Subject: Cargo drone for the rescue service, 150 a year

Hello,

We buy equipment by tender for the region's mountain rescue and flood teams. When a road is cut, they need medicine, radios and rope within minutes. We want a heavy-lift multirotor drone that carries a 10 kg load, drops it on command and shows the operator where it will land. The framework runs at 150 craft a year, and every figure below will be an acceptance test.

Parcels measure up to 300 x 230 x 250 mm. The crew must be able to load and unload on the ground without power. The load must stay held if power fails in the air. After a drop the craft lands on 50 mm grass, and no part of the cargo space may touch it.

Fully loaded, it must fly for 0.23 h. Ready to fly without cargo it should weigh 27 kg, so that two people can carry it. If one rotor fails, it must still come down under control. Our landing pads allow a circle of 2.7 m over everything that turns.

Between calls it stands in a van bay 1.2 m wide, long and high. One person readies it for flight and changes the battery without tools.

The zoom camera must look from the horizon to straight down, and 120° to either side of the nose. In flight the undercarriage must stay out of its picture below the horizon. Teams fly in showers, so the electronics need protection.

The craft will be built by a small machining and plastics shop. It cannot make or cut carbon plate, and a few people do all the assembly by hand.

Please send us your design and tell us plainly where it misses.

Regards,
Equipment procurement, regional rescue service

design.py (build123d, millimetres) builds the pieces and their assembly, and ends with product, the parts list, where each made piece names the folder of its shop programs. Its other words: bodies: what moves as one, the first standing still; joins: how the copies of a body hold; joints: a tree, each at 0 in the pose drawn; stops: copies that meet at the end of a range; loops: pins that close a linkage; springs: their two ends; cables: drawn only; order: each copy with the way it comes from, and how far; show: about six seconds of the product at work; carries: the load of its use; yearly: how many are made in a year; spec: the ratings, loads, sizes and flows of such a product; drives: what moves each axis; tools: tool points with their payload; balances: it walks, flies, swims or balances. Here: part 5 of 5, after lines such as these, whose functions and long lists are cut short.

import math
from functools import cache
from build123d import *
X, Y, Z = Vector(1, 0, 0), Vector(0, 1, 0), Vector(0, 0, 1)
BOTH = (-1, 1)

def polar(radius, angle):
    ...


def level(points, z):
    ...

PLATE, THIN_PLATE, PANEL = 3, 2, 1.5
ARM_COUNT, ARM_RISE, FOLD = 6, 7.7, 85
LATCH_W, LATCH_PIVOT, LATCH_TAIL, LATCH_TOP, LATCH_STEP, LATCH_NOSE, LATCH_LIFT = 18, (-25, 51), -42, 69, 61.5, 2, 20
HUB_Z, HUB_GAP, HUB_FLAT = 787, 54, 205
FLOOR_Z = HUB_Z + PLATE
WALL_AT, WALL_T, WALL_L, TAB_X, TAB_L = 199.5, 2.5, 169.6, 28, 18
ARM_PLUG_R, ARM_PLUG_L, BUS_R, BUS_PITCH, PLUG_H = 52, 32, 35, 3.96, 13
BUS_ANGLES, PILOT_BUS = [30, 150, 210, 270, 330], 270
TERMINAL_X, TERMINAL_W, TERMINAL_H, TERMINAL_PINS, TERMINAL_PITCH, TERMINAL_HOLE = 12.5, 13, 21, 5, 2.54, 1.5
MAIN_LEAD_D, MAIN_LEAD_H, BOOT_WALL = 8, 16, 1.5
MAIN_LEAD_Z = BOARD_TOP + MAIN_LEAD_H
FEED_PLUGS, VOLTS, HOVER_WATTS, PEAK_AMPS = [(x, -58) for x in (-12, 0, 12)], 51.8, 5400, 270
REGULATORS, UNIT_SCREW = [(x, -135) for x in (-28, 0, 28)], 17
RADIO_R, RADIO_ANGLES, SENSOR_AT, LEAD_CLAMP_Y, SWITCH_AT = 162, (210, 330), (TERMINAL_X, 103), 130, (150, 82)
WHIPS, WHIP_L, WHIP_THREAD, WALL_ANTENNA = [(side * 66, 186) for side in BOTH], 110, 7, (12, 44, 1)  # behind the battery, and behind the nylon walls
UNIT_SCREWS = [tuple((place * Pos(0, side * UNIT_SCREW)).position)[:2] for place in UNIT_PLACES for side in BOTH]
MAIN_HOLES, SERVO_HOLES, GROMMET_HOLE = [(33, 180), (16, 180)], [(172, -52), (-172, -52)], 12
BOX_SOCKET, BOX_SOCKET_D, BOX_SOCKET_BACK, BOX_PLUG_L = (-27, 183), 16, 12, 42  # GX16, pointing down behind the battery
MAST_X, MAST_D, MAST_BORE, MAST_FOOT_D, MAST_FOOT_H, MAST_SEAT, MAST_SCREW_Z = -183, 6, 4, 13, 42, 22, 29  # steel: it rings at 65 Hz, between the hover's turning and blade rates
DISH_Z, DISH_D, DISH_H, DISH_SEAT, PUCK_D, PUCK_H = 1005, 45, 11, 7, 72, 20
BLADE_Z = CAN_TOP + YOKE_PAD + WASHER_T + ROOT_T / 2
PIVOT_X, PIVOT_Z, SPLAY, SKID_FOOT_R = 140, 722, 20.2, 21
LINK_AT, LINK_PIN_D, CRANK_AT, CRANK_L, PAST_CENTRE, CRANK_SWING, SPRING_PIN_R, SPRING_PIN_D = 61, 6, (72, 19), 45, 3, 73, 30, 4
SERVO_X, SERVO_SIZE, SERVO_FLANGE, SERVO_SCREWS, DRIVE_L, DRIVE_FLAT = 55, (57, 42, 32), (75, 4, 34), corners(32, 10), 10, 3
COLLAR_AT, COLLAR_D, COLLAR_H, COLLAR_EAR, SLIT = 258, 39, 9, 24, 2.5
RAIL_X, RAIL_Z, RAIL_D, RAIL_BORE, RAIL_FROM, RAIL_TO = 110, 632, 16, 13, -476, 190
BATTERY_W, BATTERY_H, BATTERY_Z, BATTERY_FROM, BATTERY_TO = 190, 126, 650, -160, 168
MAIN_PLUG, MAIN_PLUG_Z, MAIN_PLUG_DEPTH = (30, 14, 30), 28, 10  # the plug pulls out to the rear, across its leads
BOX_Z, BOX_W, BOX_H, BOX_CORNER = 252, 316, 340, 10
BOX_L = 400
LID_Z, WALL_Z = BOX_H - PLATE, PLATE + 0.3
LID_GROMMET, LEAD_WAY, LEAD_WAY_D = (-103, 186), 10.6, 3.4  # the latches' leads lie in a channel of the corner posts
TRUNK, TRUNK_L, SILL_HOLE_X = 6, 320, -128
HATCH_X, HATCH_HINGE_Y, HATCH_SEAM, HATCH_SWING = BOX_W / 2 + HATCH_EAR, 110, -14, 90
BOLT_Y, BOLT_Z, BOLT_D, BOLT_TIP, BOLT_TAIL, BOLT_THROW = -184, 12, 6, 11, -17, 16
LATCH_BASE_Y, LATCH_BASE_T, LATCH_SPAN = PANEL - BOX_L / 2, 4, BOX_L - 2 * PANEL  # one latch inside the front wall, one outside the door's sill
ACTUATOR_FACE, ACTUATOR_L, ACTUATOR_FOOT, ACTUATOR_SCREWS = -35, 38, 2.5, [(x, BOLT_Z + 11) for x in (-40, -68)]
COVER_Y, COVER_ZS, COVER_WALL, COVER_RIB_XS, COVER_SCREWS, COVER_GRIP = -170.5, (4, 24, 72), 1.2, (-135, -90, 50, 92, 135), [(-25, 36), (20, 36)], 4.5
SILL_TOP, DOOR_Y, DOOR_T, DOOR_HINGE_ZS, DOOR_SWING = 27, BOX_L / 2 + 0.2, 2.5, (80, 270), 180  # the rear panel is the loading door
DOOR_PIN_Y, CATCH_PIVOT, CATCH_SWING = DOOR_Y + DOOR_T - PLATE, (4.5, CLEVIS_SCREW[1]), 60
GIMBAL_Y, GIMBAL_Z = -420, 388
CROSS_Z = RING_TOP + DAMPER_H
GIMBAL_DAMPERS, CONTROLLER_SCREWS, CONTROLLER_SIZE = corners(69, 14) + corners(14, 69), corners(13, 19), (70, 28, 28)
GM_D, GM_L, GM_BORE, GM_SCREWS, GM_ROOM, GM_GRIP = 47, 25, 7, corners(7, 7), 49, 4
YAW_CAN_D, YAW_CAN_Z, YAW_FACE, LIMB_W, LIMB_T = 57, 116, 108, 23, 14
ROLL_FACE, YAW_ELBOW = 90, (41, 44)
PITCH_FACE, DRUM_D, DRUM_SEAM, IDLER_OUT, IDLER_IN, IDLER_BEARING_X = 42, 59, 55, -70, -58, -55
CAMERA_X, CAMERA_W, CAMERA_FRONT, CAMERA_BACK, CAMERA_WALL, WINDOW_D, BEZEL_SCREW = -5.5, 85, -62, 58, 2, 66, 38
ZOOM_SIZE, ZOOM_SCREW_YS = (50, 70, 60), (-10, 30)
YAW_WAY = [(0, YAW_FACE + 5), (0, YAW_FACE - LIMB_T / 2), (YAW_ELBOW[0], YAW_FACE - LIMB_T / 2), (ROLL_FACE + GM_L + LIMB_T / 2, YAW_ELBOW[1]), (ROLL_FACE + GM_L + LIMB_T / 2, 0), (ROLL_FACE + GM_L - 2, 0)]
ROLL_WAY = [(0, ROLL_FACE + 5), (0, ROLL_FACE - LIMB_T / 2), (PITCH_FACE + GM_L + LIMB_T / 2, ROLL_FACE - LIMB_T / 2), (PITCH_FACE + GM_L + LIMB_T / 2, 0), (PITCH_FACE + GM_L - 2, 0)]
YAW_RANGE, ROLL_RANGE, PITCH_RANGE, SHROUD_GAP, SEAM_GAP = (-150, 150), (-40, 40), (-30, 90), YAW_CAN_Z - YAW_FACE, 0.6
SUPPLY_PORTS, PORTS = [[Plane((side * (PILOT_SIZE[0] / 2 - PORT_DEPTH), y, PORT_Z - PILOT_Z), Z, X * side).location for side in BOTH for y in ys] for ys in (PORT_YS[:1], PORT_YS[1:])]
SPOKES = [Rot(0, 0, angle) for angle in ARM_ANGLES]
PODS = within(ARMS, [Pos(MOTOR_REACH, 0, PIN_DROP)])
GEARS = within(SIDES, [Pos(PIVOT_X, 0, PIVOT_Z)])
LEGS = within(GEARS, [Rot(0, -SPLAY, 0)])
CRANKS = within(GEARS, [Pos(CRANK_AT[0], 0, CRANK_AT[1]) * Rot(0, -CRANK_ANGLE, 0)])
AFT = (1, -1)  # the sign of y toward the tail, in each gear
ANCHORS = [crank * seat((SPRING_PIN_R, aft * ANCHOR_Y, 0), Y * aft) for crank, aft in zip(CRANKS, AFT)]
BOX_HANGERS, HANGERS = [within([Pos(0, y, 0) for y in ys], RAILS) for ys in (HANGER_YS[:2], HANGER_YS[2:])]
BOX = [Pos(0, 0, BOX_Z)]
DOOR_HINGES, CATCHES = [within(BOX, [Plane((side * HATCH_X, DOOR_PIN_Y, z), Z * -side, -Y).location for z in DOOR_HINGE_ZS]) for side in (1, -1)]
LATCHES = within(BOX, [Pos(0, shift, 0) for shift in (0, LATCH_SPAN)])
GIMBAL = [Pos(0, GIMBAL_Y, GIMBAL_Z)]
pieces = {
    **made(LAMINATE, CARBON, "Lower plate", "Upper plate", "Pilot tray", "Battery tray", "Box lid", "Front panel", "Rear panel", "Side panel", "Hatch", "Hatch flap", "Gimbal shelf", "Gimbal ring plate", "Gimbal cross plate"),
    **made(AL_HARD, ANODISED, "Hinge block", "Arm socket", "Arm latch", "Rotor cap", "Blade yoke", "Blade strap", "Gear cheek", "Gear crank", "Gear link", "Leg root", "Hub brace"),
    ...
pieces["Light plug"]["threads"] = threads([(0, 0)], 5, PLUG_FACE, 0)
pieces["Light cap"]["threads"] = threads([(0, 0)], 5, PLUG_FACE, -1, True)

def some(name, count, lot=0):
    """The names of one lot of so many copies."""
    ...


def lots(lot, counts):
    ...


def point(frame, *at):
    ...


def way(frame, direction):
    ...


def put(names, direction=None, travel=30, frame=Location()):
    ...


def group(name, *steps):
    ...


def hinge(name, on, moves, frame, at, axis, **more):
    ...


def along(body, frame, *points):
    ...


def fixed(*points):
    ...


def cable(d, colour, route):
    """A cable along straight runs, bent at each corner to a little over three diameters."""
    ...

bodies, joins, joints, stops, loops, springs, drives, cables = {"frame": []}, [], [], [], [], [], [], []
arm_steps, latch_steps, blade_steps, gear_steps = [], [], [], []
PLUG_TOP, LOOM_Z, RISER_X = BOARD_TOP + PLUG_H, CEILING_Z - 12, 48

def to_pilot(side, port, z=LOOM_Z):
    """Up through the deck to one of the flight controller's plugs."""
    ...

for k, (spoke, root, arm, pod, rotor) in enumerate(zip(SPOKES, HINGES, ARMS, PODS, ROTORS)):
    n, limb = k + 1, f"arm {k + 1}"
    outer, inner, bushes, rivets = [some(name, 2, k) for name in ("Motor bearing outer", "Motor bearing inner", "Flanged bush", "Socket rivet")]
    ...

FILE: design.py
for k, (name, gear, leg, crank) in enumerate(zip(("left", "right"), GEARS, LEGS, CRANKS)):
    n = k + 1
    cheeks, cranks, links, pins, feet, nuts = [some(piece, 2, k) for piece in ("Gear cheek", "Gear crank", "Gear link", "Crank pin", "Skid foot", "Tee nut")]
    bearings, spacers = some("Flanged bush", 2, ARM_COUNT + k), [f"Anchor spacer-{n}", f"Short anchor spacer-{n}"][::AFT[k]]
    bodies[f"{name} crank"] = cranks + pins + lots(k, {"Crank shaft": 1, "Retract servo hub": 1, "Knee pin": 1, "Anchor pin": 1, "Anchor spacer": 1, "Short anchor spacer": 1, "Knee spacer": 1})
    bodies[f"{name} link"] = links
    bodies[f"{name} leg"] = feet + nuts + lots(k, {"Leg root": 1, "Leg bush": 1, "Link pin": 1, "Link clip": 1, "Leg tube": 1, "Leg collar": 1, "Collar screw": 1, "Skid tee": 1, "Tee screw": 1, "Skid screw": 1, "Skid tube": 1})
    joins += [[f"{a}-{n}", f"{b}-{n}", how] for a, b, how in (  # the tee's screw closes its glue gap
        ("Leg bush", "Leg root", "press"), ("Leg tube", "Leg root", "glue"), ("Leg collar", "Leg tube", "clamp"), ("Skid tee", "Leg tube", "glue"))]
    for side in range(2):
        joins += [[a, b, "press"] for a, b in ((bearings[side], cheeks[side]), (feet[side], f"Skid tube-{n}"), (pins[side], cranks[side]),
                                               (pins[side], f"Crank shaft-{n}"), (f"Knee pin-{n}", cranks[side]), (f"Anchor pin-{n}", cranks[side]))]
        joins.append([f"Upper rail-{n}", cheeks[side], "glue"])
    joints += [hinge(f"{name} gear", "frame", f"{name} crank", crank, (0, 0, 0), Y, range=[0, CRANK_SWING]),
               hinge(f"{name} knee", f"{name} crank", f"{name} link", crank, (CRANK_L, 0, 0), Y),
               hinge(f"{name} leg", "frame", f"{name} leg", gear, (0, 0, 0), -Y)]
    loops.append({"between": [f"{name} link", f"{name} leg"], "at": point(leg, 0, 0, -LINK_AT), "axis": Y})
    stops.append({"joint": f"{name} gear", "at": 0, "between": [links[0], f"Anchor pin-{n}"]})
    springs.append({"copy": f"Leg spring-{n}", "from": [f"{name} leg", point(leg, COLLAR_EAR, 0, -COLLAR_AT)], "to": [f"{name} crank", ANCHORS[k].position]})
    drives.append({"joint": f"{name} gear", "by": [f"Retract servo-{n}", f"Retract servo hub-{n}"], "rated": 6, "peak": 12, "speed": 30, "brake": True})  # a self-locking worm, not a brake
    gear_steps += [
        group(f"{name} leg", put(f"Leg root-{n}"), put(f"Leg bush-{n}", -Y, 55, leg), put(f"Leg tube-{n}", -Z, 50, leg), put(f"Leg collar-{n}", -Z, 500, leg),
              put(f"Collar screw-{n}", -Y, 20, leg), put(f"Skid tee-{n}", -Z, 50, leg), put(f"Tee screw-{n}", -Y, 30, leg), put(nuts[0], Y, 15, leg), put(f"Skid tube-{n}", Y, 400, leg),
              put(f"Skid screw-{n}", X, 45, leg), put(nuts[1], -X, 15, leg), *[put(foot, Y * side, 45, leg) for foot, side in zip(feet, BOTH)]),
        group(f"{name} gear", put(cranks[0]), put([f"Knee pin-{n}", f"Anchor pin-{n}"], Y, 15, gear), *[put(copy, Y, 60, gear) for copy in (links[0], f"Knee spacer-{n}", *spacers, links[1], cranks[1])],
              put(f"Crank shaft-{n}", -Y, 90), put(pins, Z, 25, crank), put(f"@{name} leg", -X, 60, leg), put(f"Link pin-{n}", -Y, 60, leg), put(f"Link clip-{n}", -X, 20, leg),
              *[step for side, bush, cheek in zip(BOTH, bearings, cheeks) for step in (put(bush, Y * side, 25, gear), put(cheek, Y * side, 25, gear))],
              put(f"Leg pin-{n}", -Y, 80, gear), put(f"Leg clip-{n}", -X, 20, gear), put([f"Retract servo-{n}", f"Retract servo hub-{n}"], -Y, 20), put(some("Servo screw", 4, k), -Y, 55),
              put(f"Upper rail-{n}", Y, 250), put(f"Leg spring-{n}", X, 30, leg)),
        put(f"@{name} gear", -Z)]

# ---- Hatch and gimbal
bodies |= {
    "bolt": ["Hatch bolt-1", "Release actuator rod-1"],
    "rear bolt": ["Hatch bolt-2", "Release actuator rod-2"],
    "hatch": lots(0, {"Hatch": 1, "Hatch rib": 1, "Hatch knuckle": 2, "Knuckle screw": 4, "Hatch lug": 2, "Strike plate": 2, "Lug screw": 4}),
    "flap": ["Hatch flap-1", *lots(1, {"Hatch rib": 1, "Hatch knuckle": 2, "Knuckle screw": 4})],
    "door": ["Rear panel-1", *some("Hatch knuckle", 2, 2), *some("Door screw", 4)],
    "catch 1": ["Door catch lever-1"],
    "catch 2": ["Door catch lever-2"],
    "yaw arm": ["Yaw arm-1", "Gimbal rotor-1", "Gimbal stator-2", *some("Gimbal screw", 4, 1), *some("Gimbal screw", 4, 2)],
    "roll yoke": ["Roll yoke-1", "Idler arm-1", "Bearing cup-1", "Idler bearing outer-1", "Gimbal rotor-2", "Gimbal stator-3", *some("Idler screw", 2), *some("Gimbal screw", 4, 3), *some("Gimbal screw", 4, 4)],
    "camera": ["Gimbal rotor-3", *some("Gimbal screw", 4, 5), *lots(0, {"Camera shell": 1, "Idler axle": 1, "Idler bearing inner": 1, "Zoom camera": 1, "Camera screw": 2, "Camera bezel": 1, "Bezel screw": 4})],
}
RELEASED, UNCAUGHT = dict.fromkeys(("release", "rear release"), BOLT_THROW), dict.fromkeys(("catch 1", "catch 2"), CATCH_SWING)
for n, (name, body, latch) in enumerate(zip(RELEASED, ("bolt", "rear bolt"), LATCHES), 1):  # both bolts draw at one command
    joints.append({"name": name, "type": "slide", "on": "frame", "moves": body, "at": point(latch, BOLT_TAIL, BOLT_Y, BOLT_Z), "axis": -X, "range": [0, BOLT_THROW]})
    drives.append({"joint": name, "by": [f"Release actuator-{n}", f"Release actuator rod-{n}"], "rated": 45, "peak": 60, "speed": 10, "brake": True})  # a self-locking screw, not a brake
joints += [hinge(name, "frame", name, catch, (0, *CATCH_PIVOT), X, range=[0, CATCH_SWING], holds_by=[f"Door catch-{n}", f"Door catch lever-{n}"]) for n, (name, catch) in enumerate(zip(UNCAUGHT, CATCHES), 1)]
joints += [
    hinge("hatch", "frame", "hatch", BOX[0], (HATCH_X, 0, PLATE), -Y, range=[0, HATCH_SWING], after=RELEASED, holds_by=["Hatch bolt-1", "Hatch lug-1"]),
    hinge("flap", "frame", "flap", BOX[0], (-HATCH_X, 0, PLATE), Y, range=[0, HATCH_SWING], after={**RELEASED, "hatch": HATCH_SWING}, holds_by=["Strike plate-1", "Hatch flap-1"]),
    hinge("door", "frame", "door", DOOR_HINGES[0], (0, 0, 0), X, range=[0, DOOR_SWING], after=UNCAUGHT, holds_by=["Door catch lever-1", "Rear panel-1"]),
    hinge("gimbal yaw", "frame", "yaw arm", GIMBAL[0], (0, 0, YAW_FACE), Z, range=list(YAW_RANGE)),
    hinge("gimbal roll", "yaw arm", "roll yoke", GIMBAL[0], (0, ROLL_FACE, 0), Y, range=list(ROLL_RANGE)),
    hinge("gimbal pitch", "roll yoke", "camera", GIMBAL[0], (PITCH_FACE, 0, 0), X, range=list(PITCH_RANGE)),
]
stops += [{"joint": "hatch", "at": HATCH_SWING, "between": ["Hatch-1", "Hatch bumper-1"]}, {"joint": "flap", "at": HATCH_SWING, "between": ["Hatch flap-1", "Hatch bumper-2"]},
          {"joint": "door", "at": DOOR_SWING, "between": ["Hatch knuckle-5", "Hatch clevis-5"]}]
drives += [{"joint": f"gimbal {axis}", "by": [f"Gimbal stator-{n}", f"Gimbal rotor-{n}"], "rated": 0.15, "peak": 0.3, "speed": 90, "brake": False} for n, axis in enumerate(("yaw", "roll", "pitch"), 1)]
BOARD_PLUGS = lots(0, {"Arm plug": ARM_COUNT, "Bus plug": len(BUS_ANGLES), "Feed plug": 1, "Avionics plug": 2, "Main terminal": 2})
joins += [[copy, "Power board-1", "solder"] for copy in BOARD_PLUGS]  # only the sockets are soldered; their plugs and lugs come off
joins += [[f"Terminal boot-{n}", f"Main terminal-{n}", "press"] for n in (1, 2)] + [[plug, "Flight controller-1", "press"] for plug in some("Pilot plug", len(PORTS)) + some("Pilot feed plug", len(SUPPLY_PORTS))]
joins += [[copy, f"{rail}-{k % 2 + 1}", how] for names, rail, how in (
    (some("Bay post", 4), "Upper rail", "clamp"), *[(some(name, 4), "Payload rail", "clamp") for name in ("Bay post", "Hanger", "Box hanger")],
    (some("Rail plug", 4), "Upper rail", "press"), (some("Rail plug", 4, 1), "Payload rail", "press")) for k, copy in enumerate(names)]
joins += [[bar, rail, "clamp"] for bar in some("Crossbar", 2) for rail in some("Payload rail", 2)]
joins += [[pin, clevis, "press"] for pin, clevis in zip(some("Hatch pin", 6), some("Hatch clevis", 6))]
joins += [[f"Hatch bumper-{n}", f"Side panel-{n}", "glue"] for n in (1, 2)] + [["Wall antenna-1", "Hub wall-6", "glue"], ["Wall antenna-2", "Hub wall-2", "glue"], ["Trunking-1", "Box lid-1", "glue"]]
joins += [["Lead grommet-19", "Door sill-1", "glue"]]
joins += [[damper, plate, "snap"] for k, damper in enumerate(some("Damper", 12)) for plate in (("Upper plate-1", "Pilot tray-1") if k < 4 else ("Gimbal ring plate-1", "Gimbal cross plate-1"))]
joins += [[pad, "Lower plate-1", "glue"] for pad in some("Foam pad", 2)] + [["Hatch rib-1", "Hatch-1", "glue"], ["Hatch rib-2", "Hatch flap-1", "glue"]]
joins += [["Mast-1", "Mast foot-1", "glue"], ["Mast dish-1", "Mast-1", "glue"], ["Vent membrane-1", "Canopy-1", "glue"], ["Bearing cup-1", "Idler arm-1", "glue"], ["Idler axle-1", "Camera shell-1", "glue"],
          ["Idler bearing outer-1", "Bearing cup-1", "press"], ["Idler bearing inner-1", "Idler axle-1", "press"],
          ["Flight controller-1", "Pilot tray-1", "glue"], ["GNSS puck-1", "Mast dish-1", "glue"],  # both sit on double-sided tape
          ["Battery handle-1", "Battery-1", "glue"],  # the pack is sold with its handle on
          ["Main plug-1", "Battery-1", "press"]]  # held by its sprung contacts and pulled by hand

# Rails: 51.8 V from the battery, up to 105 A in loaded flight and limited to 270 A, by the anti-spark plug (the isolator), two 16 mm2 silicone leads, their clamp and the Hall sensor to the power board;
#   12 V 15 A from the payload regulator (11 A at peak), back onto the board and through a fuse each to four bus plugs; 5 V 5 A twice, from the avionics regulators by 5 A plugs to the flight controller, which feeds radios, puck and sensor (2.7 A in all).
# Each rotor: speed controller (40 A, 150 A peak) behind a 60 A fuse and an XT60 plug, two 12 AWG leads, and a screened throttle pair of its own straight from the flight controller;
#   three phases through a plug; a pair from the controller's 12 V output to the tip light. No brake or encoder.
# Retract servos (5 A fuse each), both release actuators (1 A) and gimbal controller (4 A): drivers and position sensors of their own, on a CAN bus that no rotor uses.
#   It runs at 125 kbit/s, where its stubs of 1.5 m do no harm; if it falls silent, the servos lower the legs and the bolts stay shot.
# Gimbal motors with their encoders, and the camera with its inertial sensor: one lead each from the gimbal controller, through the hollow shafts.
# Video: two Ethernet pairs in the camera's and the gimbal's leads, and on from the box socket to the left radio. Each radio has a whip under the tail and a flat antenna behind a front wall.
# Flight controller: bus lead, and a lead each to GNSS puck, both radios, current sensor and arming switch; at a signal from switch or radio it ends the throttle pulses, and without pulses each rotor stops.
# The GNSS lead goes down the mast with its bare crimped contacts, which are then latched into their plug.
# Leads of two, four or more cores are drawn as one sheath


def from_bus(angle, z=LOOM_Z):
    return [(*polar(BUS_R, angle), PLUG_TOP), (*polar(BUS_R, angle), z)]


def twin(*points, apart=X, d=1.8):
    """Minus and plus, side by side."""
    return [cable(d, colour, fixed(*[Vector(p) + apart * side for p in points])) for side, colour in zip(BOTH, ("black", "red"))]


def down_post(end):
    """From under the lid, down the channel of a left corner post."""
    x, y = LEAD_WAY - BOX_W / 2, end * (BOX_L / 2 - LEAD_WAY)
    return [(x + 4, y - end * 4, LID_Z - TRUNK / 2), (x + 4, y - end * 4, LID_Z - 20), (x, y, LID_Z - 35), (x, y, BOLT_Z + 30), (x + 3.5, y - end * 3.5, BOLT_Z + 15), (x + 3.5, y - end * 3.5, BOLT_Z)]


for (x, y), side, colour in zip(MAIN_HOLES, (1, -1), ("red", "black")):
    cables.append(cable(MAIN_LEAD_D, colour, fixed((x, y, BATTERY_Z + MAIN_PLUG_Z + MAIN_PLUG[1] / 2), *level([(x, y), (side * TERMINAL_X, LEAD_CLAMP_Y + 16), (side * TERMINAL_X, TERMINAL_W / 2)], MAIN_LEAD_Z))))
for plug, (x, y), high in zip(FEED_PLUGS, REGULATORS, (13, 16, 13)):
    cables += twin((*plug, PLUG_TOP), (*plug, LOOM_Z - 8), (x, y + 12, LOOM_Z - 8), (x, y + 12, FLOOR_Z + high))
cables += twin((0, FEED_PLUGS[1][1] + 4, PLUG_TOP), *level([(0, FEED_PLUGS[1][1] + 4), REGULATORS[1]], LOOM_Z - 4), (*REGULATORS[1], FLOOR_Z + 16), apart=X * 1.5, d=2.6)
for side, (x, y), angle, hole, whip in zip(BOTH, REGULATORS[::2], RADIO_ANGLES, SERVO_HOLES[::-1], WHIPS):
    radio, coax_z = polar(RADIO_R, angle), FLOOR_Z + 14
    cables += [*twin((x, y - 8, FLOOR_Z + 13), (x, y - 8, LOOM_Z), *to_pilot(side, 0), apart=Vector(side, -1, 0)),
               cable(2.5, "grey", fixed((*radio, FLOOR_Z + 15), (*radio, LOOM_Z), (side * 120, -40, LOOM_Z), *to_pilot(side, 1))),
               cable(3, "black", fixed(*from_bus(angle, LOOM_Z - 6), (*hole, LOOM_Z - 6), (*hole, PIVOT_Z + CRANK_AT[1] + SERVO_SIZE[2] / 2))),
               cable(1.8, "black", fixed((side * 138, -68, FLOOR_Z + 15), (side * 138, -68, coax_z + 10), (side * 132, -45, coax_z + 10), *level([(side * 132, -20), (side * 132, 110), whip], coax_z), (*whip, HUB_Z + 8))),
               cable(1.2, "black", fixed((*polar(RADIO_R + 10, angle), FLOOR_Z + 15), *level([polar(r, angle) for r in (RADIO_R + 10, WALL_AT - WALL_ANTENNA[2])], FLOOR_Z + HUB_GAP / 2)))]
(DROP_X, DROP_Y), SOCKET_TOP, PLUG_END = BOX_SOCKET, HUB_Z + BOX_SOCKET_BACK, HUB_Z - BOX_PLUG_L
LID_TOP, ACTUATOR_TAIL = BOX_Z + BOX_H, ACTUATOR_FACE - ACTUATOR_L
cables += [
    cable(3, "grey", fixed(*from_bus(PILOT_BUS, LOOM_Z + 7), *to_pilot(-1, 6, LOOM_Z + 7))),
    cable(2.2, "black", fixed((MAST_X, 0, DISH_Z + DISH_H), (MAST_X, 0, LOOM_Z - 4), (-150, 20, LOOM_Z - 4), *to_pilot(-1, 5))),
    cable(2.5, "grey", fixed((SENSOR_AT[0] + 10, SENSOR_AT[1], LOOM_Z - 8), (RISER_X, SENSOR_AT[1], LOOM_Z - 8), *to_pilot(1, 6))),
    cable(2.5, "grey", fixed((*SWITCH_AT, HUB_Z + 19), (*SWITCH_AT, LOOM_Z), (120, 40, LOOM_Z), *to_pilot(1, 5))),
    cable(3, "black", fixed(*from_bus(150), (DROP_X, DROP_Y - 4, LOOM_Z), (DROP_X, DROP_Y - 4, SOCKET_TOP))),
    cable(3, "black", fixed(*from_bus(30, LOOM_Z + 5), (DROP_X + 4, DROP_Y, LOOM_Z + 5), (DROP_X + 4, DROP_Y, SOCKET_TOP))),
    cable(3, "blue", fixed((DROP_X - 4, DROP_Y, SOCKET_TOP), *level([(DROP_X - 4, DROP_Y), (-142, 100), (-142, -72)], LOOM_Z + 4), (-142, -72, FLOOR_Z + 15))),
    cable(4, "black", fixed((DROP_X + 2, DROP_Y, PLUG_END), (DROP_X + 2, DROP_Y, 725), (-50, 204, 695), (-RAIL_X, 204, 660),
                            *level([(-RAIL_X, 200), (0, 200), (0, -BOX_L / 2)], LID_TOP + 2.05), (0, GIMBAL_Y, LID_TOP + 6), (0, GIMBAL_Y, GIMBAL_Z + CROSS_Z + THIN_PLATE + CONTROLLER_SIZE[2]))),
    cable(1.6, "black", along("frame", GIMBAL[0], (0, -4.7, CROSS_Z + THIN_PLATE), (0, -4.7, YAW_FACE + GM_L))),
]
for end in BOTH:  # to the front latch through the trunking, and to the rear one through the sill
    x, y = LID_GROMMET[0], LID_GROMMET[1] + end * 1.5
    outside = fixed((DROP_X - 2, DROP_Y + end * 1.5, PLUG_END), (DROP_X - 2, DROP_Y + end * 1.5, 730), (-52, y + 12, 702), (x, y + 12, 660), (x, y + 12, RAIL_Z - 12), (x, y, LID_TOP + 10))
    across = level([(LEAD_WAY - BOX_W / 2, side * (TRUNK_L / 2 + 8)) for side in (1, -1)], LID_Z - TRUNK / 2) if end < 0 else []
    below = [(COVER_RIB_XS[0] + 12, BOLT_Y), (ACTUATOR_TAIL, BOLT_Y)] if end < 0 else [(SILL_HOLE_X, down_post(end)[-1][1]), (SILL_HOLE_X, BOLT_Y + LATCH_SPAN), (ACTUATOR_TAIL, BOLT_Y + LATCH_SPAN)]
    cables.append(cable(2.2, "black", outside + along("frame", BOX[0], (x, y, LID_Z - 9), *across, *down_post(end), *level(below, BOLT_Z))))
for offset, reach in ((2.4, 1), (-2.4, 2), (0, 3)):  # to the roll motor, the pitch motor and the camera
    stages = [along("frame", GIMBAL[0], (offset, 0, CROSS_Z + THIN_PLATE)) + along("yaw arm", GIMBAL[0], *[(offset, y, z) for y, z in YAW_WAY]),
              along("roll yoke", GIMBAL[0], *[(x, y, offset) for x, y in ROLL_WAY]),
              along("camera", GIMBAL[0], (CAMERA_X + ZOOM_SIZE[0] / 2, 0, 0))]
    cables.append(cable(1.6, "black", sum(stages[:reach], [])))

hub_steps = [
    put("Lower plate-1"), put(some("Hinge block", 6), Z), put(some("Block screw", 24), -Z), put(some("Hub standoff", 12), Z), put(some("Standoff screw", 12), -Z),
    group("board", put("Power board-1"), put(BOARD_PLUGS, Z), put(some("Terminal boot", 2), Z)),
    *[put(seal, -X, 10, spoke) for seal, spoke in zip(some("Block seal", ARM_COUNT), SPOKES)],
    put(some("Board screw", 4), -Z), put(some("Board spacer", 4), Z), put("@board", Z, 60), put(some("Board nut", 4), Z),
    put(lots(0, {"Avionics regulator": 2, "Payload regulator": 1, "Radio": 2, "Current sensor": 1, "Lead clamp": 1}), Z, 60), put(some("Unit screw", len(UNIT_SCREWS)), -Z),
    put(["Box socket-1", *some("Whip antenna", 2)], -Z), put(["Socket nut-1", *some("Antenna nut", 2)], Z),
    put(some("Grommet", 4), Z), put("Arming switch-1", Z), put("Switch nut-1", -Z), put(some("Foam pad", 2), -Z)]
deck_steps = [
    put(some("Hub brace", 4), Z, 70), put(some("Cheek screw", 8), Z, 70), put(some("Hub wall", 6), Z, 70), put(some("Wall antenna", 2), Z, 50),
    group("deck", put("Upper plate-1"), put("Mast foot-1", Z), put("Mast nut-1", -Z), put(some("Damper", 4), Z), put("Pilot tray-1", Z), put("Flight controller-1", Z),
          put("Canopy gasket-1", Z, 60), put("Mast-1", Z), put("Mast screw-1", Y, 10), put("Mast dish-1", Z), put("GNSS puck-1", Z)),
    put("@deck", Z), put(some("Block screw", 24, 1), Z), put(some("Standoff screw", 20)[12:] + some("Brace screw", 8), Z)]
bay_steps = [  # every clamp stays slack until the rails are through
    put(some("Bay post", 2), -Y, 40), put(some("Bay post", 2, 1), Y, 40),
    group("tray", put("Battery tray-1"), put(some("Crossbar", 2), -Z), put(some("Runner", 2), Z), put(some("Runner screw", 4), Z), put("Bar insert-1", -Y, 15), put("Bar insert-2", Y, 15),
          put("Retaining bar-2", Z), put("Bar screw-2", Y, 20)),
    put("@tray", -Z, 170), put(some("Payload rail", 2), -Y, 400),
    *[put((some("Post screw", 4) + some("Rail screw", 8))[k::2], X * side, 20) for k, side in enumerate((1, -1))]]
box_steps = [
    *[group(name, put([f"Release actuator-{n}", f"Release actuator rod-{n}"]), put(f"Hatch bolt-{n}", X, 15), put(base, X, 40), put(some("Actuator screw", 2, n - 1), Y))
      for n, (name, base) in enumerate((("front latch", "Bolt guide-1"), ("sill", "Door sill-1")), 1)],
    group("front", put("Front panel-1"), put("@front latch", Y), put(some("Guide screw", 4), -Y), put("Latch cover-1", Y, 40), put(some("Cover screw", 2), Y, 40)),
    group("right", put("Side panel-1"), put([*some("Hatch clevis", 2), *some("Hatch clevis", 2, 2), "Hatch bumper-1"], X), put(some("Clevis screw", 4) + some("Clevis screw", 4, 2), -X)),
    group("left", put("Side panel-2"), put([*some("Hatch clevis", 2, 1), "Hatch bumper-2"], -X), *[put([f"Door catch-{n}", f"Door catch lever-{n}"], -X) for n in (1, 2)],
          put(some("Clevis screw", 4, 1) + some("Clevis screw", 4, 3), X)),
    group("hatch", put("Hatch-1"), put(["Hatch rib-1", *some("Hatch knuckle", 2), *some("Strike plate", 2)], -Z), put(some("Hatch lug", 2) + some("Knuckle screw", 4), Z), put(some("Lug screw", 4), -Z)),
    group("flap", put("Hatch flap-1"), put(["Hatch rib-2", *some("Hatch knuckle", 2, 1)], -Z), put(some("Knuckle screw", 4, 1), Z)),
    group("door", put("Rear panel-1"), put(some("Hatch knuckle", 2, 2), Y), put(some("Door screw", 4), -Y)),
    group("box", put("Box lid-1"), put([*some("Box hanger", 4), "Grommet-5"], Z), put([*some("Hanger screw", 4), "Trunking-1"], -Z), put(some("Corner post", 4), -Z), put(some("Lid screw", 4), Z),
          put(["Rear saddle-1", "Middle saddle-1"], Z), put(some("Saddle screw", 4), Z), put(some("Saddle nut", 4), -Z),
          put("@front", -Y, 40), put(some("Panel screw", 6), -Y, 15), put("@right", X, 40), put(some("Panel screw", 6, 1), X, 15), put("@sill", Y), put([*some("Sill screw", 2), "Lead grommet-19"], Y),
          put("@door", Y), put(some("Hatch pin", 2, 2), Z, 40), put("@left", -X, 40), put(some("Panel screw", 6, 2), -X, 15),
          put("@flap", -Z), {**put("@hatch", -Z, 70), "aside": dict.fromkeys(bodies["bolt"] + bodies["rear bolt"], X * -BOLT_THROW)},
          put(some("Hatch pin", 4), -Y, 40)),
    put("@box", -Z, 60), *[{"put": some(name, count, k), "path": [Z * 25, way(hanger, X * 120)]} for k, hanger in enumerate(BOX_HANGERS) for name, count in (("Hanger cap", 1), ("Cap screw", 2))]]

gimbal_steps = [
    group("camera", put("Camera shell-1"), put(["Gimbal stator-3", "Gimbal rotor-3"], X), put(some("Gimbal screw", 4, 5), -X, 110), put("Zoom camera-1", -Y, 120), put(some("Camera screw", 2), -Z),
          put("Camera bezel-1", -Y), put(some("Bezel screw", 4), -Y)),
    group("idler", put("Bearing cup-1"), put(["Idler bearing outer-1", "Idler bearing inner-1"], X), put("Idler axle-1", X)),  # the inner ring is backed through the cup
    group("gimbal", put("Gimbal ring plate-1"), put(some("Gimbal standoff", 4) + some("Damper", 12)[4:], Z), put(some("Shelf screw", 4), -Z), put("Gimbal cross plate-1", Z, 50), put("Gimbal controller-1", Z, 50),
          group("yaw drive", put("Yaw can-1"), put(["Gimbal stator-1", "Gimbal rotor-1"], -Z), put(some("Gimbal screw", 4), Z, 45)), put("@yaw drive", -Z), put(some("Can screw", 4), Z, 45),
          group("shelf", put("Gimbal shelf-1"), put(some("Hanger", 4), Z), put(some("Hanger screw", 4, 1), -Z)), put("@shelf", Z), put(some("Shelf screw", 4, 1), Z),
          put("Yaw arm-1", -Z), put(some("Gimbal screw", 4, 1), -Z), put(["Gimbal stator-2", "Gimbal rotor-2"], -Y), put(some("Gimbal screw", 4, 2), Y),
          put("Roll yoke-1", -Y), put(some("Gimbal screw", 4, 3), -Y), put("@camera", -X, 150), put(some("Gimbal screw", 4, 4), X), put("@idler", -X), put("Idler arm-1", -X), put(some("Idler screw", 2), -X)),
    put("@gimbal", -Y, 130)]
BAR_SWING = {"at": (0, 270, 767), "axis": -X, "angle": 5.5}  # the front bar rises in its mortise as its hook swings off the crossbar
last_steps = [
    put(some("Hanger pinch screw", 4)[::2], X, 20), put(some("Hanger pinch screw", 4)[1::2], -X, 20),
    put(some("Rail plug", 2, 0) + some("Rail plug", 2, 2), -Y, 15), put(some("Rail plug", 2, 1) + some("Rail plug", 2, 3), Y, 15),
    *[put(lots(k, {"Pilot plug": len(PORTS) // 2, "Pilot feed plug": 1}), X * side, 10) for k, side in enumerate(BOTH)],
    put(some("Canopy spacer", 4), Z), group("canopy", put("Canopy-1"), put("Vent membrane-1", -Z, 70)), {"put": ["@canopy"], "path": [Z * 45, X * 70, Z * 200]}, put(some("Canopy screw", 4), Z), *blade_steps,
    put(["Battery-1", "Battery handle-1"], -Y, 400), {"put": ["Retaining bar-1"], "turn": BAR_SWING, "path": [Vector(0, *polar(55, -90 - BAR_SWING["angle"])), Y * -120]}, put("Bar screw-1", -Y, 20), put("Main plug-1", Y, 30)]


def flying(turns, moves):
    """A stretch of the flight: the rotors have made so many turns, neighbours against each other."""
    return {"move": {**{f"rotor {k + 1}": (-1) ** k * 360 * turns for k in range(ARM_COUNT)}, **moves}, "seconds": 0.8, "steady": True}


def loading(moves):
    """On the ground, the crew loads the box or shuts its floor."""
    return {"move": moves, "seconds": 0.4}


def stowing(moves):
    """After landing, the same moves by hand at every arm."""
    return {"move": {joint.format(k + 1): value for joint, value in moves.items() for k in range(ARM_COUNT)}, "seconds": 0.8}


product = {
    "name": "Cargo hexacopter",
    "yearly": 150,
    "pieces": pieces,
    "bodies": bodies,
    "joins": joins,
    "joints": joints,
    "stops": stops,
    "loops": loops,
    "springs": springs,
    "drives": drives,
    "cables": cables,
    "order": hub_steps + gear_steps + deck_steps + arm_steps + latch_steps + bay_steps + box_steps + gimbal_steps + last_steps,
    "tools": [{"on": "Hatch-1", "at": [0, 0, BOX_Z + PLATE], "payload_kg": 10}],
    "carries": [{"on": ["Hatch-1"], "newtons": 100}],
    "balances": True,
    "show": [{"light": True, "seconds": 0.3},
             loading(UNCAUGHT), loading({"door": 110}), loading({"door": 0}), loading(dict.fromkeys(UNCAUGHT, 0)),
             flying(2, {"left gear": CRANK_SWING, "right gear": CRANK_SWING, "gimbal yaw": -60, "gimbal roll": 15}),
             flying(4, {"gimbal yaw": 0, "gimbal roll": 0, "gimbal pitch": 80, **RELEASED}),
             flying(6, {"hatch": HATCH_SWING, "flap": HATCH_SWING}),
             flying(8, {"left gear": 0, "right gear": 0, "gimbal pitch": 0}),
             loading({"hatch": 0, "flap": 0}), loading(dict.fromkeys(RELEASED, 0)),
             stowing({"blade {}a": 85, "blade {}b": -85, "latch {}": LATCH_LIFT}),
             stowing({"fold {}": FOLD})],
    "spec": {"loads": [{"on": "Blade yoke-1", "newtons": 134, "way": way(PODS[0], Z), "at": point(PODS[0], 0, 0, BLADE_Z)}],  # a rotor's full thrust
             "grams": 27000, "volts": VOLTS, "watts": HOVER_WATTS, "run_hours": 0.23},
}
